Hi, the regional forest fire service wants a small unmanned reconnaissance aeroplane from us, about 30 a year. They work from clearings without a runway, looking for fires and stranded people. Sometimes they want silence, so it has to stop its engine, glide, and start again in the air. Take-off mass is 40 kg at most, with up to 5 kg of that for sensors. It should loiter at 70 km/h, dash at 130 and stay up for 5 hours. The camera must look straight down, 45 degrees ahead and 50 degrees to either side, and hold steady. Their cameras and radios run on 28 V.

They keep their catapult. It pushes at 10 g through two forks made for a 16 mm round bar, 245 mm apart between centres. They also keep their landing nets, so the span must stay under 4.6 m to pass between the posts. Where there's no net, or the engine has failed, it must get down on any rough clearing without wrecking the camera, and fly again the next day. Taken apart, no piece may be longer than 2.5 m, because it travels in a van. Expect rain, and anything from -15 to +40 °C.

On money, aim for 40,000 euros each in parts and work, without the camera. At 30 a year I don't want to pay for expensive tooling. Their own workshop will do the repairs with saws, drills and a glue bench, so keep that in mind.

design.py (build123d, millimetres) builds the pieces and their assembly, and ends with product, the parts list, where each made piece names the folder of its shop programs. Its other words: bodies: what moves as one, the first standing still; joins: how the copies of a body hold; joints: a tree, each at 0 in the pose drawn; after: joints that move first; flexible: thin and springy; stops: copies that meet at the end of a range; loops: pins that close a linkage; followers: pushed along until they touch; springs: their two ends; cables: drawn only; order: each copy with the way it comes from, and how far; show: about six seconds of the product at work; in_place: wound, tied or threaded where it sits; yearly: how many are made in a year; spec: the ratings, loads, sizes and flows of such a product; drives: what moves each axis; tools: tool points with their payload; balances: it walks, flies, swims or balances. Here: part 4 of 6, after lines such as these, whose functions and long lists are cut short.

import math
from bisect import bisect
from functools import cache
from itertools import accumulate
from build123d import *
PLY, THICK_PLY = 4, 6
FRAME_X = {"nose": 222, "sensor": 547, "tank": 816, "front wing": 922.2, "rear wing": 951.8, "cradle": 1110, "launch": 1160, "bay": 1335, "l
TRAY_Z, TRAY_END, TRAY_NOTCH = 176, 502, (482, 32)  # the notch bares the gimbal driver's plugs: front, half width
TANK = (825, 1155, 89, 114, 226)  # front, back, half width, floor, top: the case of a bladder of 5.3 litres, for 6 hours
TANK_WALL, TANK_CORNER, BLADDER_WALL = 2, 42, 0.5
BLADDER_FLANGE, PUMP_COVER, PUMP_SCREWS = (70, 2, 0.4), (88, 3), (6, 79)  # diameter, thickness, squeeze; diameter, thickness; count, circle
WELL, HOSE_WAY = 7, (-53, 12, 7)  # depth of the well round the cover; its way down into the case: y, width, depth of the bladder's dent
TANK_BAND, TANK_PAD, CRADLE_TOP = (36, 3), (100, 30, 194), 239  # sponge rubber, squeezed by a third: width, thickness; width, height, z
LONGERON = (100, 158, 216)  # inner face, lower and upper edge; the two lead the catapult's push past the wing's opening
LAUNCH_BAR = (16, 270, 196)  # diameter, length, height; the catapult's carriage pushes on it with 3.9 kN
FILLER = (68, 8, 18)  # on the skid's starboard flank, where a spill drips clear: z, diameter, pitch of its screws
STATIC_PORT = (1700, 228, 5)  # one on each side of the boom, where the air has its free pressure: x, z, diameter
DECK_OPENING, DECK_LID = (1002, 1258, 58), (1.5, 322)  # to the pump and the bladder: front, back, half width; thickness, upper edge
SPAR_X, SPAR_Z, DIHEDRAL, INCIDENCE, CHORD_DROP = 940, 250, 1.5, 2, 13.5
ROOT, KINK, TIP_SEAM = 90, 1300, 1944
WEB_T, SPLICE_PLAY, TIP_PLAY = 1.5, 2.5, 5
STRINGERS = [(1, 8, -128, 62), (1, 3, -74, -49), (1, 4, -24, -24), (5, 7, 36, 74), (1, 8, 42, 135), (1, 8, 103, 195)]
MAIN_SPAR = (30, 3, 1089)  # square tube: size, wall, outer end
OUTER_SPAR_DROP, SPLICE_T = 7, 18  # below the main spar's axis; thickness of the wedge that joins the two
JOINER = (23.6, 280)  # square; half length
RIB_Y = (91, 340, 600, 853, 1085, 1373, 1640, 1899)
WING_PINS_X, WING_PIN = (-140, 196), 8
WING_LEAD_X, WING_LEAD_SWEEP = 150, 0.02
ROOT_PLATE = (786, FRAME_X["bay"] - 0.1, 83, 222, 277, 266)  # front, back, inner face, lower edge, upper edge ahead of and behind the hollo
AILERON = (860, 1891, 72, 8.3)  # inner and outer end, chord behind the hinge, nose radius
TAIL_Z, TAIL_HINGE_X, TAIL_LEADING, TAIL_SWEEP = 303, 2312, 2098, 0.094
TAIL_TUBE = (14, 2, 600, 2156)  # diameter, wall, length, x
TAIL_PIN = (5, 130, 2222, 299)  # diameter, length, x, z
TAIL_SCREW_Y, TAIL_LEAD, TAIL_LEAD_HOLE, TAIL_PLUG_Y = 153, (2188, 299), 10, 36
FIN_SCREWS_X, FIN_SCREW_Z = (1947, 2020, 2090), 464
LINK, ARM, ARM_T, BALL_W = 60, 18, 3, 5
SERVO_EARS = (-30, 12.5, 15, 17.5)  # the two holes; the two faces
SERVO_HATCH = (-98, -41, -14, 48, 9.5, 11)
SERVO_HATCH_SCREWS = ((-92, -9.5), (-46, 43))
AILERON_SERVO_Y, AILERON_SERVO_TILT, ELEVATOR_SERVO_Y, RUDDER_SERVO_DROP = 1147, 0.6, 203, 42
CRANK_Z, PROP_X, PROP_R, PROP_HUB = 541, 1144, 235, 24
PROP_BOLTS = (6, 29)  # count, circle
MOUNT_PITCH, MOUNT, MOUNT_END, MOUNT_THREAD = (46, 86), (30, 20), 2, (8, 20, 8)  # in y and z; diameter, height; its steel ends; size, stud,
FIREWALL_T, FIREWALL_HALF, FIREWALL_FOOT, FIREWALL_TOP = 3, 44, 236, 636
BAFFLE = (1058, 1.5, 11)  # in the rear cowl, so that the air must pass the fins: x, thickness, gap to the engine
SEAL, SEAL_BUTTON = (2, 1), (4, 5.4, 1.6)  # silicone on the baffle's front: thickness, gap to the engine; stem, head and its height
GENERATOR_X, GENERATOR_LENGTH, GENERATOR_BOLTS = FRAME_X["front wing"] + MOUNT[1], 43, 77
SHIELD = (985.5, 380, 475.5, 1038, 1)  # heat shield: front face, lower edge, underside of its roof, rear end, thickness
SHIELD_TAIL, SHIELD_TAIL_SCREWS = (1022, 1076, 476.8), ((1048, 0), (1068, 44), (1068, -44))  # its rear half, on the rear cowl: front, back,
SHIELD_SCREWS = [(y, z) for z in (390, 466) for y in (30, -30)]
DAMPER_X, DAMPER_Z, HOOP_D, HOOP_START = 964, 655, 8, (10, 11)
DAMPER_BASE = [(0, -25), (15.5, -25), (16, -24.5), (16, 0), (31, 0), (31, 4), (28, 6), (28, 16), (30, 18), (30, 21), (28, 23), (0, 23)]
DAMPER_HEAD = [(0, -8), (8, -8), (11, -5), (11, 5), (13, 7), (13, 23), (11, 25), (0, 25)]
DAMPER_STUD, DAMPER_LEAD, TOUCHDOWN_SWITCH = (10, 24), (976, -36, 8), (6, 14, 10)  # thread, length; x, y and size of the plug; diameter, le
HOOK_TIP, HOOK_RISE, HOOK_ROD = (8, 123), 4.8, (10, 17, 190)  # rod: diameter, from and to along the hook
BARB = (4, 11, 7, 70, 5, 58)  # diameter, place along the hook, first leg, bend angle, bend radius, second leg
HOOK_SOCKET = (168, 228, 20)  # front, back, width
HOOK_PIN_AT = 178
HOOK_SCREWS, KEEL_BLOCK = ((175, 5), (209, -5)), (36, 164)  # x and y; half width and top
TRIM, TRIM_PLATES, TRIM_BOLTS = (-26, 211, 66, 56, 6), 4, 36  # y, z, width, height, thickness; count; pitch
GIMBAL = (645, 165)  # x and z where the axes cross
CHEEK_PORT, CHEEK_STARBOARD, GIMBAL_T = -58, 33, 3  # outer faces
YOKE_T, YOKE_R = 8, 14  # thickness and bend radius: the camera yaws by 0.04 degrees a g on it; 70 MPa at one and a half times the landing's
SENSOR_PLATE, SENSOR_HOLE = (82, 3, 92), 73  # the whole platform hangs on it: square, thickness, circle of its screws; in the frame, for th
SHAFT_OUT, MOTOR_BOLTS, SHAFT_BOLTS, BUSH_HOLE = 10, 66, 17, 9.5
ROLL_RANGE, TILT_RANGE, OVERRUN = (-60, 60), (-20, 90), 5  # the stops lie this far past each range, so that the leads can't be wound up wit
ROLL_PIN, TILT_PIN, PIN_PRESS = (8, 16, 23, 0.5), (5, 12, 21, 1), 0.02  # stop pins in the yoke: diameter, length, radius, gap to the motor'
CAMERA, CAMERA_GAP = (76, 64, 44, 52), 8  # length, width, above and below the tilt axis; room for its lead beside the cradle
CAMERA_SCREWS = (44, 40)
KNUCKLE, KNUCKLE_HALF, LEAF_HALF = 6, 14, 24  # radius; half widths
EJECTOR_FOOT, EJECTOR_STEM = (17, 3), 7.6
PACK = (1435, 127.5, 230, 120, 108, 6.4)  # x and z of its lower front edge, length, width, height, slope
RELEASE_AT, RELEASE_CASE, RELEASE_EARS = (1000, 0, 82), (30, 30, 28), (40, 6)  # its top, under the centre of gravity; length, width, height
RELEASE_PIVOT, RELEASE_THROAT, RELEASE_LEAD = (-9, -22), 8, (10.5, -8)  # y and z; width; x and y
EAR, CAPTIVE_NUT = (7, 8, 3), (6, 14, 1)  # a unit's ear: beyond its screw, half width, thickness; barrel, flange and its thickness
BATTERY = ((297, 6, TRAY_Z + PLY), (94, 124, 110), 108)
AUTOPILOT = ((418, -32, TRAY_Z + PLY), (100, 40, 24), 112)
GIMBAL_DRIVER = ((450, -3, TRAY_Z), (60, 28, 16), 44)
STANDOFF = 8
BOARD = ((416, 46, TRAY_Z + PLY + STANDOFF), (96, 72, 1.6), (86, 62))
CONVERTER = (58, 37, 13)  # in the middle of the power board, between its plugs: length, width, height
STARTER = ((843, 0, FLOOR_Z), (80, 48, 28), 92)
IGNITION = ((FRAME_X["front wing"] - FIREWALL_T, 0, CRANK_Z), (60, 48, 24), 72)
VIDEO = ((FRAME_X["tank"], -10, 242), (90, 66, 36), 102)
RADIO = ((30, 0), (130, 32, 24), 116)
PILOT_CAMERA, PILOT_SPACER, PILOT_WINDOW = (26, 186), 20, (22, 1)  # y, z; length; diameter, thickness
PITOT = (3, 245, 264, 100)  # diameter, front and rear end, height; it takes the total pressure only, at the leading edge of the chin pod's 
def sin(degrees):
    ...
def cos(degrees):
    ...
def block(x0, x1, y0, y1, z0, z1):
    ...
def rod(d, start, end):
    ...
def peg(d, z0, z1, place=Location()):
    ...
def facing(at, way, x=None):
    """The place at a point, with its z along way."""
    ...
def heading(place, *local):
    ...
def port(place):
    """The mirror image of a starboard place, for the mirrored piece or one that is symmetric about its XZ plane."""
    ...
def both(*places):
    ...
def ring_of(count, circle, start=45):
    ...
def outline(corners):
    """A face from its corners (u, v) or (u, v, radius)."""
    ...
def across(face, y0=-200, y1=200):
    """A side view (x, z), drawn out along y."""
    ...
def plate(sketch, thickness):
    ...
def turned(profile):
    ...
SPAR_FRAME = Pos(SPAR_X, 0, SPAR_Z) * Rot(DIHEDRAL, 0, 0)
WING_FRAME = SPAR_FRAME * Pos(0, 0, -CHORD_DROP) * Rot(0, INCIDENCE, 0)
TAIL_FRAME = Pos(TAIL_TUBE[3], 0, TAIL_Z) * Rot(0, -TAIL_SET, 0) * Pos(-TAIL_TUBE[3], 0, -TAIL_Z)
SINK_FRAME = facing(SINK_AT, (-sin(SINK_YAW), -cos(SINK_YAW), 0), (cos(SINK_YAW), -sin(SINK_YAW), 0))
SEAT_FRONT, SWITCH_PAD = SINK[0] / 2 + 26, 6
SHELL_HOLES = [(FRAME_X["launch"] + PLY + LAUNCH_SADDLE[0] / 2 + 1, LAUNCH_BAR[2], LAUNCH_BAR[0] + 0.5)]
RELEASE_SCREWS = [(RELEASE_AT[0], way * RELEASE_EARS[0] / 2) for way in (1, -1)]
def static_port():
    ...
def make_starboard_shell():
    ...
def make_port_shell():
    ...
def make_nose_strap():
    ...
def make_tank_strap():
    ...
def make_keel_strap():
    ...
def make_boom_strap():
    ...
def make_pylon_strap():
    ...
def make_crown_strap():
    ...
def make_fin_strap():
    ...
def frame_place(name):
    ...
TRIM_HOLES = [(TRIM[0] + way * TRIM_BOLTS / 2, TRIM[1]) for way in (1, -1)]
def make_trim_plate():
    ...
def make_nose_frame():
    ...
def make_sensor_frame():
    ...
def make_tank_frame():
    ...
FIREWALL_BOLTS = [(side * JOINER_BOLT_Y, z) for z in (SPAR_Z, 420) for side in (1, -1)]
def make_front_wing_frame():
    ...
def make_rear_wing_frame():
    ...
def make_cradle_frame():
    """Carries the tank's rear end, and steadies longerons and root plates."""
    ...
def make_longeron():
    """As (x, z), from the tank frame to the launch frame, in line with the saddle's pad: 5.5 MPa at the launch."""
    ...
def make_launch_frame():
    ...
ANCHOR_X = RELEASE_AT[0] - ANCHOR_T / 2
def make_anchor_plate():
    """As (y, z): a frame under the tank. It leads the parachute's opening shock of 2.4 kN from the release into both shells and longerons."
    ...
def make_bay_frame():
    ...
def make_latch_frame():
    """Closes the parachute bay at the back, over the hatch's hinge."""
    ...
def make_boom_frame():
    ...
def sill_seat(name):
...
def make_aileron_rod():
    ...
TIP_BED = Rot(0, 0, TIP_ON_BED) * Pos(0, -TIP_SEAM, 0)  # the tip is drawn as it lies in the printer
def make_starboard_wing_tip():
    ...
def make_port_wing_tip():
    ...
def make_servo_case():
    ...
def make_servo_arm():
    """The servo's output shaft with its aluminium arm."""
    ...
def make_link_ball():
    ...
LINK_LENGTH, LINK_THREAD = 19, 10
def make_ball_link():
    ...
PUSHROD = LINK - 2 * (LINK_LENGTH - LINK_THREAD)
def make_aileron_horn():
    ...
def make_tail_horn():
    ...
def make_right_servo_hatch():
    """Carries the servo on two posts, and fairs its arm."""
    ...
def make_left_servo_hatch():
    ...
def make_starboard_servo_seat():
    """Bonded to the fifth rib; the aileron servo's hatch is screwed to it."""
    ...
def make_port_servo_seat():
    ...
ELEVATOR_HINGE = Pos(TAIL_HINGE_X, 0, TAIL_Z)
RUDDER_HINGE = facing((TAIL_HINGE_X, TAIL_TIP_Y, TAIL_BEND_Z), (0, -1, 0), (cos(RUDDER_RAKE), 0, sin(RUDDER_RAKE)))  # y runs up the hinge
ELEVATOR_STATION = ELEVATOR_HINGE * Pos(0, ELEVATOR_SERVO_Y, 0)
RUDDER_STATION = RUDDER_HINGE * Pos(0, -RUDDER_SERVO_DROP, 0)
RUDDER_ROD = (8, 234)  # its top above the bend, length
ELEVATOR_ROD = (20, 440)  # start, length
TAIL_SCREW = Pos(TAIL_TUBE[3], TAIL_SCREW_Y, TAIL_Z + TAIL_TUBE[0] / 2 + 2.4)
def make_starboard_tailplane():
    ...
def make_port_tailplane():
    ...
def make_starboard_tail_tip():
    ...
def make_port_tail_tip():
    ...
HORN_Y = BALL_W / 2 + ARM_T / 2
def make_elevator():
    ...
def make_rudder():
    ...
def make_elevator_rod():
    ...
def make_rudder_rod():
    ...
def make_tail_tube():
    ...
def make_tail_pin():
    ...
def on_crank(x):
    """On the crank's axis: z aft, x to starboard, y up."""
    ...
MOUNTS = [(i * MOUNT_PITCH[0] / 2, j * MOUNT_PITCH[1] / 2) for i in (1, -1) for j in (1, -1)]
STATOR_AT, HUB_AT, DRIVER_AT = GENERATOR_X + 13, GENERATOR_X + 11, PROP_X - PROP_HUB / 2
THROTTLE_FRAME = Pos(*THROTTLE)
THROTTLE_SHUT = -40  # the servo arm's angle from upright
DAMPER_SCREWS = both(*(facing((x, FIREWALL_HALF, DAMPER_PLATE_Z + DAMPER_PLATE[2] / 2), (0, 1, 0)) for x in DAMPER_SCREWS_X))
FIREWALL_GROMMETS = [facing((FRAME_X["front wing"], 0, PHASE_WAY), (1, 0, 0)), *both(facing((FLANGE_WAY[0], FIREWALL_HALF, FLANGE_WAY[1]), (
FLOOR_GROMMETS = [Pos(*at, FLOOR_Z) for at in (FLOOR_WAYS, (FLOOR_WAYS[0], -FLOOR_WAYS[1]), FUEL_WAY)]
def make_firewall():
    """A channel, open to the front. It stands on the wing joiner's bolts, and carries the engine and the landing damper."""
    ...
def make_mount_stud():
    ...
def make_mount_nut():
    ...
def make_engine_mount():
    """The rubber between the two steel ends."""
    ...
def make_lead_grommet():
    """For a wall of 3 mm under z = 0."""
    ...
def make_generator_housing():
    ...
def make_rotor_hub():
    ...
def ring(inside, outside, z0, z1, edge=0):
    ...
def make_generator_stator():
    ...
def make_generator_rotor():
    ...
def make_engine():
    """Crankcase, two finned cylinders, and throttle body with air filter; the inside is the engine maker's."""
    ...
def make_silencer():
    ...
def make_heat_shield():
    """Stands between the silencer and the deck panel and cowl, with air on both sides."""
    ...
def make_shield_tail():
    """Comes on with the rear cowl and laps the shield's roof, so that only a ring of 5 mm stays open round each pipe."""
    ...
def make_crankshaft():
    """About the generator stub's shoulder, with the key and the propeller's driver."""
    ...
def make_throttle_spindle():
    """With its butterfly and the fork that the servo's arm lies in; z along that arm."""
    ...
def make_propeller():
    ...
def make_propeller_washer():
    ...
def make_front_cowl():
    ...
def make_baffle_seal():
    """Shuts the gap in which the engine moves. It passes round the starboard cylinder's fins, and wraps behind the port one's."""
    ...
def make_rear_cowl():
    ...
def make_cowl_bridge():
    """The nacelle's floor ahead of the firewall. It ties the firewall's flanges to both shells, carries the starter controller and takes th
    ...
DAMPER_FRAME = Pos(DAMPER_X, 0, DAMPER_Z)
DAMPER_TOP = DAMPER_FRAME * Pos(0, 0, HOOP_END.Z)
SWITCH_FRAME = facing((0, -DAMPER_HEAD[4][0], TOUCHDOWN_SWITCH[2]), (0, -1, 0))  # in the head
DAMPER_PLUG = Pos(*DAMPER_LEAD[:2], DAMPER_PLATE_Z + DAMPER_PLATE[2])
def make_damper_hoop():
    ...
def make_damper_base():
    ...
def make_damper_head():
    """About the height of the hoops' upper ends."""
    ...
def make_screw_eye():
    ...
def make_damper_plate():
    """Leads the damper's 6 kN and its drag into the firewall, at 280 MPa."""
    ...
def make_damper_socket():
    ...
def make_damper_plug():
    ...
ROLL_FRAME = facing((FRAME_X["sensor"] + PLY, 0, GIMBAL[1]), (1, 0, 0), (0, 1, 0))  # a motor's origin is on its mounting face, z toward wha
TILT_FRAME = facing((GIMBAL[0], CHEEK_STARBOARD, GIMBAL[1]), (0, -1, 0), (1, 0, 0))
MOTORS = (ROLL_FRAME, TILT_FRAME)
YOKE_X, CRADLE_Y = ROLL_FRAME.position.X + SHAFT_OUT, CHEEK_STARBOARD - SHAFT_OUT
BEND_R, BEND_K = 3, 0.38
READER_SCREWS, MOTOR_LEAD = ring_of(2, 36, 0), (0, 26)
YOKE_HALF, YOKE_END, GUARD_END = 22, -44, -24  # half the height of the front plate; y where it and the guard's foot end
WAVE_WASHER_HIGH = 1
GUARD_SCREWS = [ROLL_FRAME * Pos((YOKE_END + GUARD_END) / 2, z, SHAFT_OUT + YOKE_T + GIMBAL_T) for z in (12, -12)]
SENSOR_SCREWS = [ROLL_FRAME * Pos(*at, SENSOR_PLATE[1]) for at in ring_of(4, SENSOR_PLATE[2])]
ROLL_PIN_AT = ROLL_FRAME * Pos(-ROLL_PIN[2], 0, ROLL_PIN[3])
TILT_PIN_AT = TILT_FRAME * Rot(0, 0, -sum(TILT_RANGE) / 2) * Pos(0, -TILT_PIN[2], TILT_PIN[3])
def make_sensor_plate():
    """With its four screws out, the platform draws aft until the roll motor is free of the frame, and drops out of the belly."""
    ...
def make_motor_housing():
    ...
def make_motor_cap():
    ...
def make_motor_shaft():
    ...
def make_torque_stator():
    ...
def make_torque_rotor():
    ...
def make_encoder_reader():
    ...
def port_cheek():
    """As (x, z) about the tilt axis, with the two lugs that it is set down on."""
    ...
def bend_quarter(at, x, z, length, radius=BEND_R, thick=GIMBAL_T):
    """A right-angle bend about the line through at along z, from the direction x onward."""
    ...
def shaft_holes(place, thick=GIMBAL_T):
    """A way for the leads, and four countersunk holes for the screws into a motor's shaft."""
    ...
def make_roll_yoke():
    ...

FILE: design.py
def make_camera_guard():
    x, z, out, foot = GIMBAL[0], GIMBAL[1], BEND_R + GIMBAL_T, YOKE_X + YOKE_T
    with BuildPart() as guard:
        add(block(foot, foot + GIMBAL_T, CHEEK_PORT + out, GUARD_END, z - YOKE_HALF, z + YOKE_HALF))
        add(bend_quarter((foot + out, CHEEK_PORT + out, z), (-1, 0, 0), (0, 0, 1), 2 * YOKE_HALF))
        add(across((Pos(x, z) * port_cheek()).face(), CHEEK_PORT, CHEEK_PORT + GIMBAL_T))
        add([peg(3.4, -4, 1, place) for place in GUARD_SCREWS], mode=Mode.SUBTRACT)
    return guard.part


CAMERA_Y = CRADLE_Y - GIMBAL_T - CAMERA_GAP - CAMERA[1] / 2
CAMERA_SOCKET = (CAMERA[0] / 2 + 6, 22, 14)
CAMERA_HOLES = [(GIMBAL[0] + i * CAMERA_SCREWS[0] / 2, CAMERA_Y + j * CAMERA_SCREWS[1] / 2) for i in (1, -1) for j in (1, -1)]
CRADLE = (30, 16, 68)  # half length, radius of its hub, reach over the camera
CRADLE_SHOULDER = TILT_PIN[2] * cos((TILT_RANGE[1] - TILT_RANGE[0]) / 2 + OVERRUN) - TILT_PIN[0] / 2  # below the axis; one on each side of the hub meets the tilt stop's pin


def make_camera_cradle():
    (x, z), (half, hub, reach), top = GIMBAL, CRADLE, GIMBAL[1] + CAMERA[2]
    inner = CRADLE_Y - GIMBAL_T
    with BuildPart() as cradle:
        add([block(x - half, x + half, inner, CRADLE_Y, z - CRADLE_SHOULDER, top - BEND_R), rod(2 * hub, (x, inner, z), (x, CRADLE_Y, z))])
        add(bend_quarter((x, inner - BEND_R, top - BEND_R), (0, 1, 0), (1, 0, 0), 2 * half))
        add(block(x - half, x + half, inner - reach, inner - BEND_R, top, top + GIMBAL_T))
        add(shaft_holes(TILT_FRAME) + [peg(3.4, top - 1, top + 4, Pos(*at)) for at in CAMERA_HOLES], mode=Mode.SUBTRACT)
    return cradle.part


def make_camera():
    """Daylight zoom and thermal camera in one sealed block, looking along -z."""
    length, width, above, below = CAMERA
    with BuildPart() as camera:
        add(block(-length / 2, length / 2, -width / 2, width / 2, 8 - below, above))
        fillet(camera.edges().filter_by(Axis.X), 5)
        for x, d in ((-16, 40), (22, 28)):
            add(peg(d, -below, 9 - below, Pos(x, 0)))
            add(peg(d - 6, -below, 2 - below, Pos(x, 0)), mode=Mode.SUBTRACT)
        add(rod(9, (length / 2, *CAMERA_SOCKET[1:]), CAMERA_SOCKET))
        add([peg(3, above - 7, above, Pos(x - GIMBAL[0], y - CAMERA_Y)) for x, y in CAMERA_HOLES], mode=Mode.SUBTRACT)
    return camera.part


# ---------------------------------------------------------------- equipment and standard parts

def ears(pitch):
    with BuildPart() as strip:
        with BuildSketch():
            RectangleRounded(pitch + 2 * EAR[0], 2 * EAR[1], 3)
            with GridLocations(pitch, 0, 2, 1):
                Circle(2.25, mode=Mode.SUBTRACT)
        extrude(amount=EAR[2])
    return strip.part


def equipment(unit):
    """A cased unit standing on z = 0, with cooling ribs. Its screws go through two ears, or into its foot."""
    _, (length, width, height), pitch = unit
    with BuildPart() as case:
        add(block(-length / 2, length / 2, -width / 2, width / 2, 0, height))
        fillet(case.edges().filter_by(Axis.Z), 3)
        with Locations((0, 0, height)):
            with GridLocations(0, 6, 1, int(width / 6) - 1):
                Box(length - 16, 2.5, 3, mode=Mode.SUBTRACT)
        if pitch > length:
            add(ears(pitch))
        else:
            add([peg(3, 0, 8, Pos(way * pitch / 2, 0)) for way in (1, -1)], mode=Mode.SUBTRACT)
    return case.part


def make_pump():
    """Its cover shuts the bladder and carries both nipples and the plug; pump and strainer hang under it."""
    (d, thick), floor = PUMP_COVER, TANK[3] + TANK_WALL + HOSE_WAY[2] + 2 - PUMP_FRAME.position.Z
    with BuildPart() as pump:
        add([peg(d, 0, thick), peg(10, floor + 70, 0), peg(32, floor + 6, floor + 70), peg(44, floor, floor + 6)])
        add([peg(10 if name == "plug" else 6, thick, thick + 6, Pos(*at)) for name, at in PUMP_PORTS.items()])
        add([peg(3.4, 0, thick, Pos(*at)) for at in ring_of(*PUMP_SCREWS, 0)], mode=Mode.SUBTRACT)
    return pump.part


def make_battery():
    _, (length, width, height), pitch = BATTERY
    with BuildPart() as battery:
        add(block(-length / 2, length / 2, -width / 2, width / 2, 0, height))
        fillet(battery.edges().filter_by(Axis.X).group_by(Axis.Z)[-1], 30)
        add(ears(pitch))
    return battery.part


def make_radio():
    _, (length, width, height), pitch = RADIO
    with BuildPart() as radio:
        add([block(-length / 2, length / 2, -width / 2, width / 2, 0, 4), block(-pitch / 2 + 6, pitch / 2 - 6, -width / 2, width / 2, 0, height)])
        add([peg(3.4, 0, 4, Pos(way * pitch / 2, 0)) for way in (1, -1)], mode=Mode.SUBTRACT)
    return radio.part


def make_pilot_camera():
    with BuildPart() as camera:
        add([peg(19, 0, 52), peg(14, 52, 62), block(-9.5, 9.5, -18, 18, 0, 6)])
        add([peg(3, 0, 6, Pos(0, way * 14)) for way in (1, -1)], mode=Mode.SUBTRACT)
    return camera.part


def make_safety_switch():
    with BuildPart() as switch:
        add(turned([(0, -16), (4.45, -16), (4.45, 0), (6.5, 0), (6.5, 2), (5, 3), (0, 3)]))
        add(block(-3, 3, -0.8, 0.8, -4, 3), mode=Mode.SUBTRACT)
    return switch.part


def make_captive_nut():
    """Its barrel stands in the plywood, up from z = 0."""
    barrel, flange, thick = CAPTIVE_NUT
    return turned([(2, -thick), (flange / 2, -thick), (flange / 2, 0), (barrel / 2, 0), (barrel / 2, PLY - 0.6), (barrel / 2 - 0.3, PLY - 0.3), (2, PLY - 0.3)])


def make_fuel_filler():
    """About the skin, z outward, with a barb for a 3 mm hose."""
    r, pitch = FILLER[1] / 2, FILLER[2]
    with BuildPart() as filler:
        with BuildSketch():
            SlotCenterToCenter(pitch, 2 * r + 3)
            with GridLocations(pitch, 0, 2, 1):
                Circle(1.2, mode=Mode.SUBTRACT)
        extrude(amount=FILLER_FLANGE)
        add(turned([(0, 0), (r, 0), (r, -9), (1.6, -9), (1.6, -12), (2, -12), (1.5, -16), (0, -16)]))
        add(peg(2.4, -16, FILLER_FLANGE), mode=Mode.SUBTRACT)
    return filler.part


def make_static_port():
    """About the skin, z outward; its rim is feathered."""
    r = STATIC_PORT[2] / 2 - 0.05
    return turned([(0.5, 0.4), (3, 0.4), (4.5, 0.1), (4.5, 0), (r, 0), (r, -4), (1.2, -4), (1.2, -10), (0.5, -10)])


def make_wing_socket():
    """Its contacts float, so that the pins alone locate the wing."""
    with BuildPart() as socket:
        add(ring(8.8, 11.8, -19, -1.2, 0.3))
        add(peg(10, -19, -11))
    return socket.part


def make_wing_plug():
    return turned([(0, -9), (3.3, -9), (3.8, -8.5), (3.8, 0.5), (5.9, 0.5), (5.9, 14), (0, 14)])


def make_tail_socket():
    with BuildPart() as socket:
        add(ring(7.4, TAIL_LEAD_HOLE - 0.2, -17, 0, 0.3))
        add(peg(8, -17, -10))
    return socket.part


def make_tail_plug():
    r = TAIL_LEAD_HOLE / 2 - 0.1
    return turned([(0, -8), (2.8, -8), (3.3, -7.5), (3.3, 12), (r, 12), (r, 26), (0, 26)])


def make_wave_washer():
    """For the 24 mm bore, at its working height."""
    thick, swing = 0.25, (WAVE_WASHER_HIGH - 0.25) / 2
    rim = lambda r: Edge.make_spline([(r * cos(a), r * sin(a), swing + swing * cos(3 * a)) for a in range(0, 360, 10)], periodic=True)
    with BuildPart() as washer:
        extrude(Face.make_surface_from_curves(rim(10.1), rim(11.8)), thick, dir=(0, 0, 1))
    return washer.part


def make_grommet():
    return turned([(1.6, -7.5), (2.3, -7.5), (3, -6), (2.52, -6), (2.52, 0), (3.5, 0), (3.5, 1.2), (1.6, 1.2)])


def make_link_aerial():
    with BuildPart() as aerial:
        add(block(-20, 20, -12, 12, 0, 34))
        fillet(aerial.edges().filter_by(Axis.Z), 8)
    return aerial.part


def make_power_board():
    (length, width, thick), pitch = BOARD[1:]
    with BuildPart() as board:
        with BuildSketch():
            RectangleRounded(length, width, 3)
            with GridLocations(*pitch, 2, 2):
                Circle(1.6, mode=Mode.SUBTRACT)
        extrude(amount=thick)
    return board.part


def make_converter():
    return plate(RectangleRounded(*CONVERTER[:2], 1), CONVERTER[2])


def make_parachute():
    with BuildPart() as pack:
        add(block(0, PACK[2], -PACK[3] / 2, PACK[3] / 2, 0, PACK[4]))
        fillet(pack.edges(), 22)
    return pack.part


def make_release_case():
    """About its top. The riser's eye lies in the throat, which the jaw shuts from cheek to cheek."""
    (length, width, height), (pitch, ear), (y, z) = RELEASE_CASE, RELEASE_EARS, RELEASE_PIVOT
    with BuildPart() as case:
        add([block(-length / 2, length / 2, -width / 2, width / 2, -height, 0), block(-length / 2, length / 2, -pitch / 2 - 6, pitch / 2 + 6, -ear, 0)])
        add([block(-length, length, -RELEASE_THROAT / 2, RELEASE_THROAT / 2, -height, z + 10), block(-3.1, 3.1, y - 5, width / 2 - 2.5, -height, z + 5), rod(6.06, (-12, y, z), (12, y, z))], mode=Mode.SUBTRACT)
        add([peg(5.4, -ear, 0, Pos(0, way * pitch / 2)) for way in (1, -1)], mode=Mode.SUBTRACT)
    return case.part


def make_release_hook():
    """The jaw, about its pivot; a sear inside the case holds it."""
    reach = RELEASE_CASE[1] / 2 - 3.5 - RELEASE_PIVOT[0]
    with BuildPart() as hook:
        extrude(Plane.YZ * outline([(0, -4), (reach, -4, 2), (reach, 3, 2), (0, 3)]), 3, both=True)
        add([rod(9, (-3, 0, 0), (3, 0, 0)), rod(6, (-11.9, 0, 0), (11.9, 0, 0))])
    return hook.part


HEADS = {"ISO4762": {2: (3.8, 2), 3: (5.5, 3), 4: (7, 4), 5: (8.5, 5), 6: (10, 6), 8: (13, 8)}, "ISO7380": {2.5: (4.7, 1.4), 3: (5.7, 1.65), 4: (7.6, 2.2), 6: (10.5, 3.3)}, "TAPPING": {2.2: (4.2, 1.8), 2.9: (5.5, 2.4)}}


@cache
def make_screw(name):
    """A standard screw by its name; the origin is under the head, or on top of a countersunk one."""
    kind, size = name.split()
    d, length = map(float, size.lstrip("M").split("x"))
    tip = [(0, -length), (0.1 * d, -length), (d / 2, 0.8 * d - length)] if kind == "TAPPING" else [(0, -length), (0.38 * d, -length), (d / 2, 0.12 * d - length)]
    if kind == "ISO10642":
        top, head = 0, [(d / 2, -0.62 * d), (1.12 * d, 0)]
    else:
        wide, top = HEADS[kind][d]
        head = [(d / 2, 0), (wide / 2, 0), *([(wide / 2, 0.9 * top), (0.45 * wide, top)] if kind == "ISO4762" else [(wide / 2, 0.2 * top), (0.42 * wide, 0.6 * top), (0.26 * wide, top)])]
    with BuildPart() as screw:
        add(turned([*tip, *head, (0, top)]))
        with BuildSketch(Plane.XY.offset(top)):
            RegularPolygon(d * (0.45 if kind == "ISO4762" else 0.36), 6)
        extrude(amount=-0.4 * d, mode=Mode.SUBTRACT)
    return screw.part


def make_nut(d, flats, height, collar=0):
    with BuildPart() as nut:
        with BuildSketch():
            RegularPolygon(flats / 2, 6, major_radius=False)
        extrude(amount=height)
        if collar:
            add(peg(0.9 * flats, height, height + collar))
        add(peg(d, 0, height + collar), mode=Mode.SUBTRACT)
    return nut.part


def make_standoff():
    return make_nut(3, 5.5, STANDOFF)


def make_dowel(d, length):
    return turned([(0, 0), (0.4 * d, 0), (d / 2, d / 10), (d / 2, length - d / 10), (0.4 * d, length), (0, length)])


# ---------------------------------------------------------------- where the copies go

def flipped(place):
    """The mirror image of a starboard place, for a piece that is symmetric about its XY plane."""
    return port(place) * Rot(180, 0, 0)


def plates(place, thickness=PLY):
    return [place, flipped(place * Pos(0, 0, thickness))]


def under(place, *local):
    """A place on the far side of a plate, looking away from it."""
    return place * Pos(*local) * Rot(180, 0, 0)


def along_y(place, x, y, z, way=1):
    return place * facing((x, y, z), (0, way, 0), (1, 0, 0))


ORIGIN = Location()
FIREWALL_X = FRAME_X["front wing"] - FIREWALL_T
FIREWALL = facing((FIREWALL_X, 0, 0), (1, 0, 0), (0, 1, 0))
WINGS = both(WING_FRAME)
AILERONS = [WING_FRAME * hinge_at(AILERON[0]), flipped(WING_FRAME * hinge_at(AILERON[0]))]
TIP_PLACE = WING_FRAME * TIP_BED.inverse()
ELEVATORS, RUDDERS = ([TAIL_FRAME * place, flipped(TAIL_FRAME * place)] for place in (ELEVATOR_HINGE, RUDDER_HINGE))
TAIL_PLUGS = both(along_y(TAIL_FRAME, TAIL_LEAD[0], TAIL_PLUG_Y, TAIL_LEAD[1]))

# Servo stations: name, place, hand, tilt, range (toward the arm is negative)
STATIONS = [(f"{side} {name}", place, hand * way, tilt, span)
            for name, station, hand, tilt, span in (("aileron", WING_FRAME * AILERON_STATION, 1, AILERON_SERVO_TILT, [-15, 20]), ("elevator", TAIL_FRAME * ELEVATOR_STATION, 1, 0, [-25, 20]),
                                                    ("rudder", TAIL_FRAME * RUDDER_STATION, -1, 0, [-25, 25]))
            for side, place, way in zip(("starboard", "port"), both(station), (1, -1))]
OUTPUTS = [(place * Pos(-LINK, 0, 0), hand) for _, place, hand, _, _ in STATIONS]
SERVO_CASES = [*(place * Rot(90 - 90 * hand, 0, 0) for place, hand in OUTPUTS), THROTTLE_FRAME, LATCH_FRAME]
SERVO_ARMS = [*(place * Rot(0, 0, 90 - 90 * hand) for place, hand in OUTPUTS), THROTTLE_FRAME * Rot(0, THROTTLE_SHUT, 0), LATCH_FRAME]
EAR_SCREWS = [along_y(case, x, SERVO_EARS[2], 0, -1) for case in (*SERVO_CASES[:6], LATCH_FRAME) for x in SERVO_EARS[:2]]
HATCH_SCREWS = [place * Pos(x, hand * y, SERVO_HATCH[5]) for _, place, hand, _, _ in STATIONS for x, y in SERVO_HATCH_SCREWS]
BALLS = [place * Pos(x, 0, ARM) * Rot(0, 0, turn) for _, place, _, _, _ in STATIONS for x, turn in ((-LINK, 0), (0, 180))]
LINK_SCREWS = [along_y(place, x, -hand * BALL_W / 2, ARM, -hand) for _, place, hand, _, _ in STATIONS for x in (-LINK, 0)]
PUSHRODS = [place * facing(((PUSHROD - LINK) / 2, 0, ARM), (1, 0, 0)) for _, place, _, _, _ in STATIONS]
HORNS = [place * Rot(0, -tilt, 0) * Pos(0, hand * HORN_Y, 0) * Rot(90, 0, 0) for _, place, hand, tilt, _ in STATIONS]

COVER_SCREWS = both(cover_screws()["nose"], cover_screws()["skirt"], *cover_screws()["cowl"])
INSERTS = [*(place * Pos(0, 0, -PAD) for place in COVER_SCREWS), *(SINK_FRAME * Pos(*at) for at in SINK_HOLES), *TANK_INSERTS, *DECK_INSERTS, keel_screw() * Pos(0, 0, -KEEL_PAD)]
PILOT_FRAME = facing((FRAME_X["nose"] - PILOT_SPACER, *PILOT_CAMERA), (-1, 0, 0), (0, -1, 0))
PILOT_SCREWS = [under(PILOT_FRAME, 0, y, -PILOT_SPACER - PLY) for y in (14, -14)]
IGNITION_FRAME = facing(IGNITION[0], (-1, 0, 0), (0, 0, 1))
RADIO_FRAME = under(SINK_FRAME, *RADIO[0], 0)
DRIVER_FRAME, VIDEO_FRAME = under(ORIGIN, *GIMBAL_DRIVER[0]), facing(VIDEO[0], (-1, 0, 0), (0, 1, 0))
STARTER_FRAME, STARTER_X = Pos(STARTER[0]), STARTER[0][0] + STARTER[1][0] / 2  # its plugs look aft
UNIT_SCREWS = [under(DRIVER_FRAME, way * GIMBAL_DRIVER[2] / 2, 0, -PLY) for way in (1, -1)]
EARED = [(Pos(BATTERY[0]), BATTERY), (Pos(AUTOPILOT[0]), AUTOPILOT), (STARTER_FRAME, STARTER), (VIDEO_FRAME, VIDEO)]
FOOT_SCREWS = [place * Pos(way * unit[2] / 2, 0, EAR[2]) for place, unit in EARED for way in (1, -1)]
CAPTIVE_NUTS = [place * Pos(0, 0, -EAR[2] - PLY) for place in FOOT_SCREWS + SENSOR_SCREWS]
CONTROLLER_SCREWS = [IGNITION_FRAME * Pos(way * IGNITION[2] / 2, 0, EAR[2]) for way in (1, -1)]
M4_NUTS = [along_y(HINGE_FRAME, 0, -LEAF_HALF, 0, -1), *(under(place, 0, 0, -EAR[2] - FIREWALL_T) for place in CONTROLLER_SCREWS)]
FRAME_NUTS = [FIREWALL * Pos(y, z, FRAME_X["rear wing"] + THICK_PLY - FIREWALL_X if z == SPAR_Z else FIREWALL_T + THICK_PLY) for y, z in FIREWALL_BOLTS]
M6_WASHERS = [*FRAME_NUTS, *(frame_place("nose") * Pos(*at, PLY) for at in TRIM_HOLES)]
MOUNT_FRAMES, M8_WASHERS = [on_crank(GENERATOR_X - MOUNT[1]) * Pos(*at) for at in MOUNTS], [under(on_crank(FIREWALL_X), *at, 0) for at in MOUNTS]
WING_PLUGS = both(at_root(WING_LEAD_X, ROOT))
WASHER_T, HUB_WASHER_T, STATOR_Z = 1.6, 3, -23.5
BEARINGS = {"6805": (25, 28.8, 37, 7, -8), "6802": (15, 17.9, 24, 5, -37 + WAVE_WASHER_HIGH)}  # bore, between the rings, outside, width, place


def make_bearing_ring(size, outer):
    bore, middle, outside, width, _ = BEARINGS[size]
    return ring(middle + 0.1, outside, 0, width, 0.3) if outer else ring(bore, middle, 0, width, 0.3)

if __name__ == "__main__":
    assembly = Compound(children=[
        make_starboard_shell(),  # Starboard shell-1
        make_port_shell(),  # Port shell-1
        frame_place("nose") * make_nose_frame(),  # Nose frame-1
        frame_place("sensor") * make_sensor_frame(),  # Sensor frame-1
        frame_place("tank") * make_tank_frame(),  # Tank frame-1
        frame_place("front wing") * make_front_wing_frame(),  # Front wing frame-1
        frame_place("rear wing") * make_rear_wing_frame(),  # Rear wing frame-1
        frame_place("cradle") * make_cradle_frame(),  # Cradle frame-1
        frame_place("launch") * make_launch_frame(),  # Launch frame-1
        frame_place("bay") * make_bay_frame(),  # Bay frame-1
        frame_place("latch") * make_latch_frame(),  # Latch frame-1
        frame_place("boom") * make_boom_frame(),  # Boom frame-1
        Pos(0, 0, TRAY_Z) * make_tray(),  # Tray-1
        make_tray_bearer(),  # Tray bearer-1
        make_nose_strap(),  # Nose strap-1
        make_tank_strap(),  # Tank strap-1
        make_keel_strap(),  # Keel strap-1
        make_boom_strap(),  # Boom strap-1
        make_pylon_strap(),  # Pylon strap-1
        make_crown_strap(),  # Crown strap-1
        make_fin_strap(),  # Fin strap-1
        *[place * make_static_port() for place in both(static_port())],  # Static port
        *[along_y(ORIGIN, 0, y, 0, -1) * make_root_plate() for y in (ROOT_PLATE[2] + THICK_PLY, -ROOT_PLATE[2])],  # Root plate
        *[along_y(ORIGIN, 0, y, 0, -1) * make_longeron() for y in (LONGERON[0] + THICK_PLY, -LONGERON[0])],  # Longeron
        *[place * make_sensor_sill() for place in plates(sill_seat("sensor")[0], THICK_PLY)],  # Sensor sill
        *[place * make_bay_sill() for place in plates(sill_seat("bay")[0], THICK_PLY)],  # Bay sill
        sill_seat("nose")[0] * make_nose_sill(),  # Nose sill-1
        *[place * make_dowel(WING_PIN, 20) for x in WING_PINS_X for place in both(at_root(x, ROOT_PLATE[2]))],  # Wing pin
        facing((SPAR_X - JOINER[0] / 2, 0, SPAR_Z), (1, 0, 0), (0, 1, 0)) * make_joiner(),  # Joiner-1
        make_firewall(),  # Firewall-1
        *[under(FIREWALL, *at, 0) * make_screw("ISO4762 M6x50") for at in FIREWALL_BOLTS[:2]],  # Joiner bolt
        *[under(FIREWALL, *at, 0) * make_screw("ISO4762 M6x20") for at in FIREWALL_BOLTS[2:]],  # Firewall bolt
        *[place * ring(6.4, 12, 0, WASHER_T) for place in M6_WASHERS],  # Washer M6
        *[place * Pos(0, 0, WASHER_T) * make_nut(6, 10, 5.2, 1.8) for place in M6_WASHERS],  # Lock nut M6
        along_y(ORIGIN, SHELL_HOLES[0][0], -LAUNCH_BAR[1] / 2, LAUNCH_BAR[2]) * make_launch_bar(),  # Launch bar-1
        make_launch_saddle(),  # Launch saddle-1
        make_tank(),  # Tank-1
        *[facing((x - TANK_BAND[0] / 2, 0, 0), (1, 0, 0), (0, 1, 0)) * make_tank_band() for x in (SPAR_X, FRAME_X["cradle"] + 8)],  # Tank band
        *[frame_place(name) * Pos(0, 0, z) * make_tank_pad() for name, z in (("tank", PLY), ("launch", -TANK_END_GAP))],  # Tank pad
        make_fuel_bladder(),  # Fuel bladder-1
        PUMP_FRAME * make_pump(),  # Fuel pump-1
        *[place * Pos(0, 0, PUMP_COVER[1]) * make_screw("ISO7380 M3x8") for place in TANK_INSERTS],  # Pump screw
        DRAIN_TUBE_FRAME * make_drain_tube(),  # Drain tube-1
        filler_place() * make_fuel_filler(),  # Fuel filler-1
        *[place * make_screw("TAPPING 2.2x6.5") for place in filler_screws()],  # Filler screw
        DECK_BED.inverse() * make_deck_panel(),  # Deck panel-1
        make_deck_lid(),  # Deck lid-1
        *[place * Pos(0, 0, DECK_LID[0]) * make_screw("ISO7380 M3x8") for place in DECK_INSERTS],  # Deck screw
        make_heat_shield(),  # Heat shield-1
        *[facing((SHIELD[0] + SHIELD[4], *at), (1, 0, 0)) * make_screw("TAPPING 2.9x9.5") for at in SHIELD_SCREWS],  # Shield screw
        make_keel_block(),  # Keel block-1
        keel_screw() * make_screw("ISO7380 M3x10"),  # Keel screw-1
        *[frame_place("nose") * Pos(*TRIM[:2], -k * TRIM[4]) * make_trim_plate() for k in range(1, TRIM_PLATES + 1)],  # Trim plate
        *[under(frame_place("nose"), *at, -TRIM_PLATES * TRIM[4]) * make_screw("ISO4762 M6x40") for at in TRIM_HOLES],  # Trim bolt
        make_cover_arch(),  # Cover arch-1
        make_nose_cover(),  # Nose cover-1
        pilot_window() * bar(*PILOT_WINDOW),  # Pilot window-1
        *[place * make_screw("ISO7380 M3x8") for place in COVER_SCREWS],  # Cover screw
        *[place * ring(3, INSERT[0], -INSERT[1], 0) for place in INSERTS],  # Insert
        SINK_FRAME * make_sink_seat(),  # Sink seat-1
        SINK_FRAME * make_heat_sink(),  # Heat sink-1
        *[SINK_FRAME * Pos(*at, SINK_FLOOR) * make_screw("ISO4762 M3x12") for at in SINK_HOLES],  # Sink screw
        RADIO_FRAME * make_radio(),  # Radio-1
        *[RADIO_FRAME * Pos(way * RADIO[2] / 2, 0, 4) * make_screw("ISO4762 M3x8") for way in (1, -1)],  # Radio screw
        SINK_FRAME * Pos(*SWITCH_AT, -SWITCH_PAD) * make_safety_switch(),  # Safety switch-1
        make_chin_pod(),  # Chin pod-1
        Pos(POD_AERIAL[0], 0, POD_AERIAL[1]) * make_link_aerial(),  # Link aerial-1
        facing((PITOT[1], 0, PITOT[3]), (1, 0, 0)) * bar(PITOT[0], PITOT[2] - PITOT[1], 0.5),  # Pitot tube-1
        Pos(GPS_PUCK[0], 0, GPS_PUCK[1] - 10) * bar(36, 10),  # Satellite aerial-1
        make_rear_dome(),  # Rear dome-1
        Pos(DOME_AERIAL[0], 0, DOME_AERIAL[1] - 7) * bar(18, 7),  # Rear aerial-1
        make_skid(),  # Skid-1
        make_fin_stub(),  # Fin stub-1
        make_fin_cap(),  # Fin cap-1
        *[along_y(ORIGIN, x, FIN_SCREW_Y, FIN_SCREW_Z, -1) * make_screw("TAPPING 2.9x9.5") for x in FIN_SCREWS_X],  # Fin screw
        make_tail_block(),  # Tail block-1
        make_hook_socket(),  # Hook socket-1
        *[Pos(*at, seat) * make_screw(f"ISO4762 M4x{HOOK_SCREW_LENGTH}") for at, seat in zip(HOOK_SCREWS, hook_screw_seats())],  # Hook screw
        *[Pos(*at, seat) * ring(4.3, HOOK_WASHER[0], -HOOK_WASHER[1], 0) for at, seat in zip(HOOK_SCREWS, hook_screw_seats())],  # Hook washer
        HOOK_FRAME * Pos(0, 0, HOOK_ROD[1]) * make_hook_rod(),  # Hook rod-1
        HOOK_FRAME * make_hook_head(),  # Hook head-1
        *[HOOK_FRAME * Rot(0, 0, 45 + 90 * k) * Pos(BARB_SEAT, 0, BARB[1]) * make_barb() for k in range(4)],  # Barb
        HOOK_FRAME * facing((-HOOK_SOCKET[2] / 2, 0, HOOK_PIN_AT), (1, 0, 0)) * make_dowel(3, HOOK_SOCKET[2]),  # Hook pin-1

        Pos(BATTERY[0]) * make_battery(),  # Battery-1
        *[place * make_screw("ISO7380 M4x8") for place in FOOT_SCREWS],  # Foot screw
        *[place * make_captive_nut() for place in CAPTIVE_NUTS],  # Captive nut
        Pos(AUTOPILOT[0]) * equipment(AUTOPILOT),  # Autopilot-1
        DRIVER_FRAME * equipment(GIMBAL_DRIVER),  # Gimbal driver-1
        STARTER_FRAME * equipment(STARTER),  # Starter controller-1
        PILOT_FRAME * make_pilot_camera(),  # Pilot camera-1
        *[place * ring(3.2, 7, -PLY - PILOT_SPACER, -PLY) for place in PILOT_SCREWS],  # Camera spacer
        *[place * make_screw("ISO4762 M3x30") for place in PILOT_SCREWS],  # Pilot screw
        VIDEO_FRAME * equipment(VIDEO),  # Video processor-1
        *[place * make_screw("ISO7380 M3x8") for place in UNIT_SCREWS],  # Unit screw
        Pos(BOARD[0]) * make_power_board(),  # Power board-1
        Pos(*BOARD[0][:2], BOARD[0][2] + BOARD[1][2]) * make_converter(),  # Converter-1
        *[Pos(*at, TRAY_Z + PLY) * make_standoff() for at in BOARD_SCREWS],  # Standoff
        *[under(ORIGIN, *at, TRAY_Z) * make_screw("ISO7380 M3x8") for at in BOARD_SCREWS],  # Standoff screw
        *[Pos(*at, BOARD[0][2] + BOARD[1][2]) * make_screw("ISO7380 M3x5") for at in BOARD_SCREWS],  # Board screw

        make_parachute_hatch(),  # Parachute hatch-1
        PACK_FRAME * make_parachute(),  # Parachute-1
        make_hatch_hinge(),  # Hatch hinge-1
        along_y(HINGE_FRAME, 0, LEAF_HALF, 0) * make_screw("ISO4762 M4x55"),  # Hatch bolt-1
        *[place * make_nut(4, 7, 3.2, 1.8) for place in M4_NUTS],  # Lock nut M4
        buffer_place() * make_hatch_buffer(),  # Hatch buffer-1
        make_latch_bracket(),  # Latch bracket-1
        EJECTOR_FRAME * make_ejector(),  # Ejector-1
        EJECTOR_FRAME * Pos(0, 0, EJECTOR_FOOT[1]) * make_ejector_spring(),  # Ejector spring-1
        along_y(EJECTOR_FRAME, 0, -8, EJECTOR_PIN) * make_dowel(3, 16),  # Ejector pin-1
        RELEASE_FRAME * make_release_case(),  # Release case-1
        RELEASE_AXIS * make_release_hook(),  # Release hook-1
        facing((ANCHOR_X, 0, 0), (1, 0, 0), (0, 1, 0)) * make_anchor_plate(),  # Anchor plate-1
        *[under(ORIGIN, *at, RELEASE_AT[2] - RELEASE_EARS[1]) * make_screw("ISO4762 M5x30") for at in RELEASE_SCREWS],  # Release screw

        WINGS[0] * make_starboard_upper_skin(),  # Starboard upper skin-1
        WINGS[0] * make_starboard_lower_skin(),  # Starboard lower skin-1
        WINGS[1] * make_port_upper_skin(),  # Port upper skin-1
        WINGS[1] * make_port_lower_skin(),  # Port lower skin-1
        WING_FRAME * nose_strip_place(1) * make_starboard_inner_nose_strip(),  # Starboard inner nose strip-1
        WING_FRAME * nose_strip_place(2) * make_starboard_outer_nose_strip(),  # Starboard outer nose strip-1
        port(WING_FRAME * nose_strip_place(1)) * make_port_inner_nose_strip(),  # Port inner nose strip-1
        port(WING_FRAME * nose_strip_place(2)) * make_port_outer_nose_strip(),  # Port outer nose strip-1
        *[place * make_main_spar() for place in (MAIN_SPAR_PLACE, port(MAIN_SPAR_PLACE) * Rot(0, 0, 180))],  # Main spar
        *[place * make_outer_spar() for place in both(WING_FRAME * OUTER_SPAR_FRAME)],  # Outer spar
        *[place * make_rib_1() for place in plates(WING_FRAME * rib_place(1))],  # Rib 1
        *[place * make_rib_2() for place in plates(WING_FRAME * rib_place(2))],  # Rib 2
        *[place * make_rib_3() for place in plates(WING_FRAME * rib_place(3))],  # Rib 3
        *[place * make_rib_4() for place in plates(WING_FRAME * rib_place(4))],  # Rib 4
        *[place * make_rib_5() for place in plates(WING_FRAME * rib_place(5))],  # Rib 5
        *[place * make_rib_6() for place in plates(WING_FRAME * rib_place(6))],  # Rib 6
        *[place * make_rib_7() for place in plates(WING_FRAME * rib_place(7))],  # Rib 7
        *[place * make_rib_8() for place in plates(WING_FRAME * rib_place(8))],  # Rib 8
        *[place * make_inner_web() for place in plates(WING_FRAME * web_place(1), WEB_T)],  # Inner web
        *[place * make_outer_web() for place in plates(WING_FRAME * web_place(2), WEB_T)],  # Outer web
        *[place * make_stringer_1() for place in plates(WING_FRAME * stringer_place(1), WEB_T)],  # Stringer 1
        *[place * make_stringer_2() for place in plates(WING_FRAME * stringer_place(2), WEB_T)],  # Stringer 2
        *[place * make_stringer_3() for place in plates(WING_FRAME * stringer_place(3), WEB_T)],  # Stringer 3
        *[place * make_stringer_4() for place in plates(WING_FRAME * stringer_place(4), WEB_T)],  # Stringer 4
        *[place * make_stringer_5() for place in plates(WING_FRAME * stringer_place(5), WEB_T)],  # Stringer 5
        *[place * make_stringer_6() for place in plates(WING_FRAME * stringer_place(6), WEB_T)],  # Stringer 6
        *[place * make_spar_splice() for place in plates(SPAR_FRAME * Pos(0, 0, -MAIN_SPAR[0] / 2), SPLICE_T)],  # Spar splice
        STATIONS[0][1] * make_starboard_servo_seat(),  # Starboard servo seat-1
        STATIONS[1][1] * make_port_servo_seat(),  # Port servo seat-1
        *[place * make_aileron() for place in AILERONS],  # Aileron
        *[place * make_aileron_rod() for place in both(along_y(WING_FRAME * hinge_at(AILERON_ROD[0]), 0, 0, 0))],  # Aileron rod
        *[aileron * place * make_hinge_bush() for aileron in AILERONS for place in AILERON_BUSHES],  # Hinge bush
        TIP_PLACE * make_starboard_wing_tip(),  # Starboard wing tip-1
        port(TIP_PLACE) * make_port_wing_tip(),  # Port wing tip-1
        *[place * make_wing_socket() for place in WING_PLUGS],  # Wing socket
        *[place * make_wing_plug() for place in WING_PLUGS],  # Wing plug
        *[place * make_screw("ISO4762 M6x16") for place in both(WING_BOLT)],  # Wing bolt

        TAIL_FRAME * facing((TAIL_TUBE[3], -TAIL_TUBE[2] / 2, TAIL_Z), (0, 1, 0), (-1, 0, 0)) * make_tail_tube(),  # Tail tube-1
        along_y(TAIL_FRAME, TAIL_PIN[2], -TAIL_PIN[1] / 2, TAIL_PIN[3]) * make_tail_pin(),  # Tail pin-1
        TAIL_FRAME * make_starboard_tailplane(),  # Starboard tailplane-1
        TAIL_FRAME * make_port_tailplane(),  # Port tailplane-1
        TAIL_FRAME * make_starboard_tail_tip(),  # Starboard tail tip-1
        TAIL_FRAME * make_port_tail_tip(),  # Port tail tip-1
        *[place * make_screw("ISO7380 M3x16") for place in both(TAIL_FRAME * TAIL_SCREW)],  # Tail screw
        *[place * make_tail_socket() for place in TAIL_PLUGS],  # Tail socket
        *[place * make_tail_plug() for place in TAIL_PLUGS],  # Tail plug
        *[place * make_elevator() for place in ELEVATORS],  # Elevator
        *[place * make_rudder() for place in RUDDERS],  # Rudder
        *[place * make_elevator_rod() for place in both(along_y(ELEVATORS[0], 0, ELEVATOR_ROD[0], 0))],  # Elevator rod
        *[place * make_rudder_rod() for place in both(along_y(RUDDERS[0], 0, RUDDER_ROD[0], 0, -1))],  # Rudder rod

        *[place * make_servo_case() for place in SERVO_CASES],  # Servo case
        *[place * make_servo_arm() for place in SERVO_ARMS],  # Servo arm
        *[place * make_screw("TAPPING 2.2x9.5") for place in EAR_SCREWS],  # Servo screw
        *[place * make_right_servo_hatch() for _, place, hand, _, _ in STATIONS if hand > 0],  # Right servo hatch
        *[place * make_left_servo_hatch() for _, place, hand, _, _ in STATIONS if hand < 0],  # Left servo hatch
        *[place * make_screw("TAPPING 2.2x6.5") for place in HATCH_SCREWS],  # Hatch screw
        *[place * make_link_ball() for place in BALLS],  # Link ball
        *[place * make_ball_link() for place in BALLS],  # Ball link
        *[place * make_screw("ISO7380 M3x8") for place in LINK_SCREWS],  # Link screw
        *[place * peg(3, -PUSHROD, 0) for place in PUSHRODS],  # Pushrod
        *[ball * facing((LINK_LENGTH, 0, 0), (1, 0, 0), (0, 1, 0)) * make_nut(3, 5.5, 1.5) for ball in BALLS],  # Rod nut
        *[place * make_aileron_horn() for place in HORNS[:2]],  # Aileron horn
        *[place * make_tail_horn() for place in HORNS[2:]],  # Tail horn

        IGNITION_FRAME * equipment(IGNITION),  # Engine controller-1
        *[place * make_screw("ISO7380 M4x12") for place in CONTROLLER_SCREWS],  # Controller screw
        *[place * make_lead_grommet() for place in FIREWALL_GROMMETS + FLOOR_GROMMETS],  # Lead grommet
        *[place * make_engine_mount() for place in MOUNT_FRAMES],  # Engine mount
        *[place * make_mount_stud() for place in MOUNT_FRAMES],  # Mount stud
        *[place * make_mount_nut() for place in MOUNT_FRAMES],  # Mount nut
        *[place * ring(8.4, 16, 0, WASHER_T) for place in M8_WASHERS],  # Washer M8
        *[place * Pos(0, 0, WASHER_T) * make_nut(8, 13, 6.8, 2.4) for place in M8_WASHERS],  # Lock nut M8
        *[on_crank(GENERATOR_X + 5) * Pos(*at) * make_screw("ISO4762 M8x12") for at in MOUNTS],  # Mount screw
        on_crank(GENERATOR_X) * make_generator_housing(),  # Generator housing-1
        *[under(on_crank(GENERATOR_X), *at, 0) * make_screw("ISO4762 M4x50") for at in ring_of(4, GENERATOR_BOLTS, 0)],  # Generator bolt
        on_crank(STATOR_AT) * make_generator_stator(),  # Generator stator-1
        on_crank(STATOR_AT) * make_generator_rotor(),  # Generator rotor-1
        on_crank(HUB_AT) * make_rotor_hub(),  # Rotor hub-1
        under(on_crank(HUB_AT), 0, 0, 0) * ring(6.4, 17, 0, HUB_WASHER_T),  # Hub washer-1
        under(on_crank(HUB_AT), 0, 0, -HUB_WASHER_T) * make_screw("ISO4762 M6x16"),  # Hub screw-1
        make_engine(),  # Engine-1
        make_silencer(),  # Silencer-1
        on_crank(HUB_AT + 29) * make_crankshaft(),  # Crankshaft-1
        SERVO_ARMS[6] * make_throttle_spindle(),  # Throttle spindle-1
        *[along_y(THROTTLE_FRAME, x, SERVO_EARS[3], 0) * make_screw("ISO4762 M2x8") for x in SERVO_EARS[:2]],  # Throttle screw
        on_crank(PROP_X) * make_propeller(),  # Propeller-1
        on_crank(PROP_X + PROP_HUB / 2) * make_propeller_washer(),  # Propeller washer-1
        *[on_crank(PROP_X + PROP_HUB / 2 + 5) * Pos(*at) * make_screw("ISO4762 M5x40") for at in ring_of(*PROP_BOLTS, 0)],  # Propeller bolt

        make_cowl_bridge(),  # Cowl bridge-1
        make_front_cowl(),  # Front cowl-1
        make_rear_cowl(),  # Rear cowl-1
        on_crank(BAFFLE[0] - SEAL[0]) * make_baffle_seal(),  # Baffle seal-1
        Pos(0, 0, SHIELD_TAIL[2]) * make_shield_tail(),  # Shield tail-1
        *[under(ORIGIN, *at, SHIELD_TAIL[2]) * make_screw("TAPPING 2.9x6.5") for at in SHIELD_TAIL_SCREWS],  # Shield tail screw
        make_damper_plate(),  # Damper plate-1
        *[place * make_screw("ISO7380 M6x16") for place in DAMPER_SCREWS],  # Damper screw
        DAMPER_FRAME * Pos(0, 0, DAMPER_BASE[0][1] + DAMPER_STUD[1] / 2) * peg(DAMPER_STUD[0], -DAMPER_STUD[1], 0),  # Damper stud-1
        DAMPER_FRAME * make_damper_base(),  # Damper base-1
        *[DAMPER_FRAME * Rot(0, 0, 90 * k) * Pos(HOOP_START[0], 0, HOOP_START[1]) * make_damper_hoop() for k in range(4)],  # Damper hoop
        DAMPER_TOP * make_damper_head(),  # Damper head-1
        DAMPER_TOP * Pos(0, 0, DAMPER_HEAD[-1][1]) * make_screw_eye(),  # Screw eye-1
        DAMPER_TOP * SWITCH_FRAME * Pos(0, 0, 2 - TOUCHDOWN_SWITCH[1]) * bar(*TOUCHDOWN_SWITCH[:2]),  # Touchdown switch-1
        DAMPER_PLUG * make_damper_socket(),  # Damper socket-1
        DAMPER_PLUG * make_damper_plug(),  # Damper plug-1

        ROLL_FRAME * make_sensor_plate(),  # Sensor plate-1
        *[place * make_screw("ISO7380 M4x8") for place in SENSOR_SCREWS],  # Sensor screw
        *[motor * make_motor_housing() for motor in MOTORS],  # Motor housing
        *[motor * make_motor_cap() for motor in MOTORS],  # Motor cap
        *[motor * make_motor_shaft() for motor in MOTORS],  # Motor shaft
        *[motor * Pos(0, 0, STATOR_Z) * make_torque_stator() for motor in MOTORS],  # Torque stator
        *[motor * Pos(0, 0, STATOR_Z) * make_torque_rotor() for motor in MOTORS],  # Torque rotor
        *[motor * Pos(0, 0, BEARINGS["6805"][4]) * make_bearing_ring("6805", True) for motor in MOTORS],  # Front outer ring
        *[motor * Pos(0, 0, BEARINGS["6805"][4]) * make_bearing_ring("6805", False) for motor in MOTORS],  # Front inner ring
        *[motor * Pos(0, 0, BEARINGS["6802"][4]) * make_bearing_ring("6802", True) for motor in MOTORS],  # Rear outer ring
        *[motor * Pos(0, 0, BEARINGS["6802"][4]) * make_bearing_ring("6802", False) for motor in MOTORS],  # Rear inner ring
        *[motor * Pos(0, 0, BEARINGS["6802"][4] - WAVE_WASHER_HIGH) * make_wave_washer() for motor in MOTORS],  # Wave washer
        *[motor * ring(15.04, 26, -41.5, -38.5) for motor in MOTORS],  # Encoder ring
        *[motor * make_encoder_reader() for motor in MOTORS],  # Encoder reader
        *[under(motor, *at, -44.1) * make_screw("ISO7380 M2.5x6") for motor in MOTORS for at in READER_SCREWS],  # Reader screw
        *[under(ROLL_FRAME, *at, -37) * make_screw("ISO4762 M3x45") for at in ring_of(4, MOTOR_BOLTS)],  # Roll motor bolt
        *[ROLL_FRAME * Pos(*at, SENSOR_PLATE[1]) * make_nut(3, 5.5, 2.4, 1.6) for at in ring_of(4, MOTOR_BOLTS)],  # Lock nut M3
        *[under(TILT_FRAME, *at, -37) * make_screw("ISO4762 M3x45") for at in ring_of(4, MOTOR_BOLTS)],  # Tilt motor bolt
        *[ROLL_FRAME * Pos(*at, SHAFT_OUT + YOKE_T) * make_screw("ISO10642 M3x14") for at in ring_of(4, SHAFT_BOLTS)],  # Yoke screw
        *[TILT_FRAME * Pos(*at, SHAFT_OUT + GIMBAL_T) * make_screw("ISO10642 M3x10") for at in ring_of(4, SHAFT_BOLTS)],  # Shaft screw
        *[under(motor, *MOTOR_LEAD, -37) * make_grommet() for motor in MOTORS],  # Grommet
        *[motor * Pos(0, 0, SHAFT_OUT + thick) * ring(7.4, 8.96, -13, 0) for motor, thick in zip(MOTORS, (YOKE_T, GIMBAL_T))],  # Cable bush
        make_roll_yoke(),  # Roll yoke-1
        ROLL_PIN_AT * make_dowel(*ROLL_PIN[:2]),  # Roll stop pin-1
        TILT_PIN_AT * make_dowel(*TILT_PIN[:2]),  # Tilt stop pin-1
        make_camera_guard(),  # Camera guard-1
        *[place * make_screw("ISO4762 M3x10") for place in GUARD_SCREWS],  # Guard screw
        make_camera_cradle(),  # Camera cradle-1
        Pos(GIMBAL[0], CAMERA_Y, GIMBAL[1]) * make_camera(),  # Camera-1
        *[Pos(*at, GIMBAL[1] + CAMERA[2] + GIMBAL_T) * make_screw("ISO7380 M3x8") for at in CAMERA_HOLES],  # Camera screw
    ])


# ---------------------------------------------------------------- the product

def copies(name, *numbers):
    return [f"{name}-{k}" for k in numbers or (1,)]


def several(name, count, first=1):
    return copies(name, *range(first, first + count))


def xyz(vector):
    return [round(v, 3) for v in Vector(vector)]


def made(material, finish, *names):
    return {name: {"folder": name.lower().replace(" ", "_"), "material": material, "finish": finish} for name in names}


def standard(size, *names):
    return {name: {"bought": size} for name in names}


def unit(sold_as, grams, finish, *threads, material="aluminium 6061-T6"):
    return {"bought": sold_as, "grams": grams, "finish": finish, "material": material, **({"threads": list(threads)} if threads else {})}


def thread(d, start, end, male=False):
    return {"male": male, "d": d, "pitch": {2: 0.4, 3: 0.5, 4: 0.7, 5: 0.8, 6: 1, 8: 1.25}[d], "from": xyz(start), "to": xyz(end)}


def feet(pitch):
    return [thread(3, (way * pitch / 2, 0, 0), (way * pitch / 2, 0, 8)) for way in (1, -1)]


def bond(kind, some, others):
    """Joins each of some pieces to each of the others."""
    return [[a, b, kind] for a in some for b in others]


def hinge(name, on, place, axis, span=None, **more):
    return {"name": name, "type": "hinge", "on": on, "moves": name, "at": xyz(place.position), "axis": xyz(heading(place, *axis)), **({"range": span} if span else {}), **more}


def put(names, way=None, travel=60):
    return {"put": [names] if isinstance(names, str) else names, **({"from": [round(v, 5) for v in Vector(way).normalized()], "travel": travel} if way else {})}


def fit(name, places, *numbers, travel=20):
    """Screws, nuts and inserts: each goes in along its own axis."""
    return [put(f"{name}-{k}", heading(places[k - 1], 0, 0, 1), travel) for k in numbers]


def group(name, *steps):
    return {"group": name, "steps": list(steps)}


def cable(d, finish, *points, body="frame"):
    """A cable through points; a word among them names the body that carries the following ones."""
    path = []
    for point in points:
        if isinstance(point, str):
            body = point
        else:
            path.append((body, Vector(point)))
    way = lambda k: sum(((b[1] - a[1]).normalized() / (b[1] - a[1]).length for a, b in zip(path[max(k - 1, 0):k + 1], path[max(k, 1):k + 2])), Vector()).normalized()
    return {"d": d, "finish": finish, "through": [[body, xyz(point), xyz(way(k))] for k, (body, point) in enumerate(path)]}


AFT, FORE, UP, DOWN, STARBOARD, PORT = (1, 0, 0), (-1, 0, 0), (0, 0, 1), (0, 0, -1), (0, 1, 0), (0, -1, 0)
SIDES = ((1, "Starboard", 1), (2, "Port", -1))
SHELLS = ["Starboard shell-1", "Port shell-1"]
FRAMES = [f"{name.capitalize()} frame" for name in FRAME_X]
RIBS = [f"Rib {k}" for k in range(1, len(RIB_Y) + 1)]
STRINGER_NAMES = [f"Stringer {k}" for k in range(1, len(STRINGERS) + 1)]
STRAPS = [f"{name} strap" for name in ("Nose", "Tank", "Keel", "Boom", "Pylon", "Crown", "Fin")]
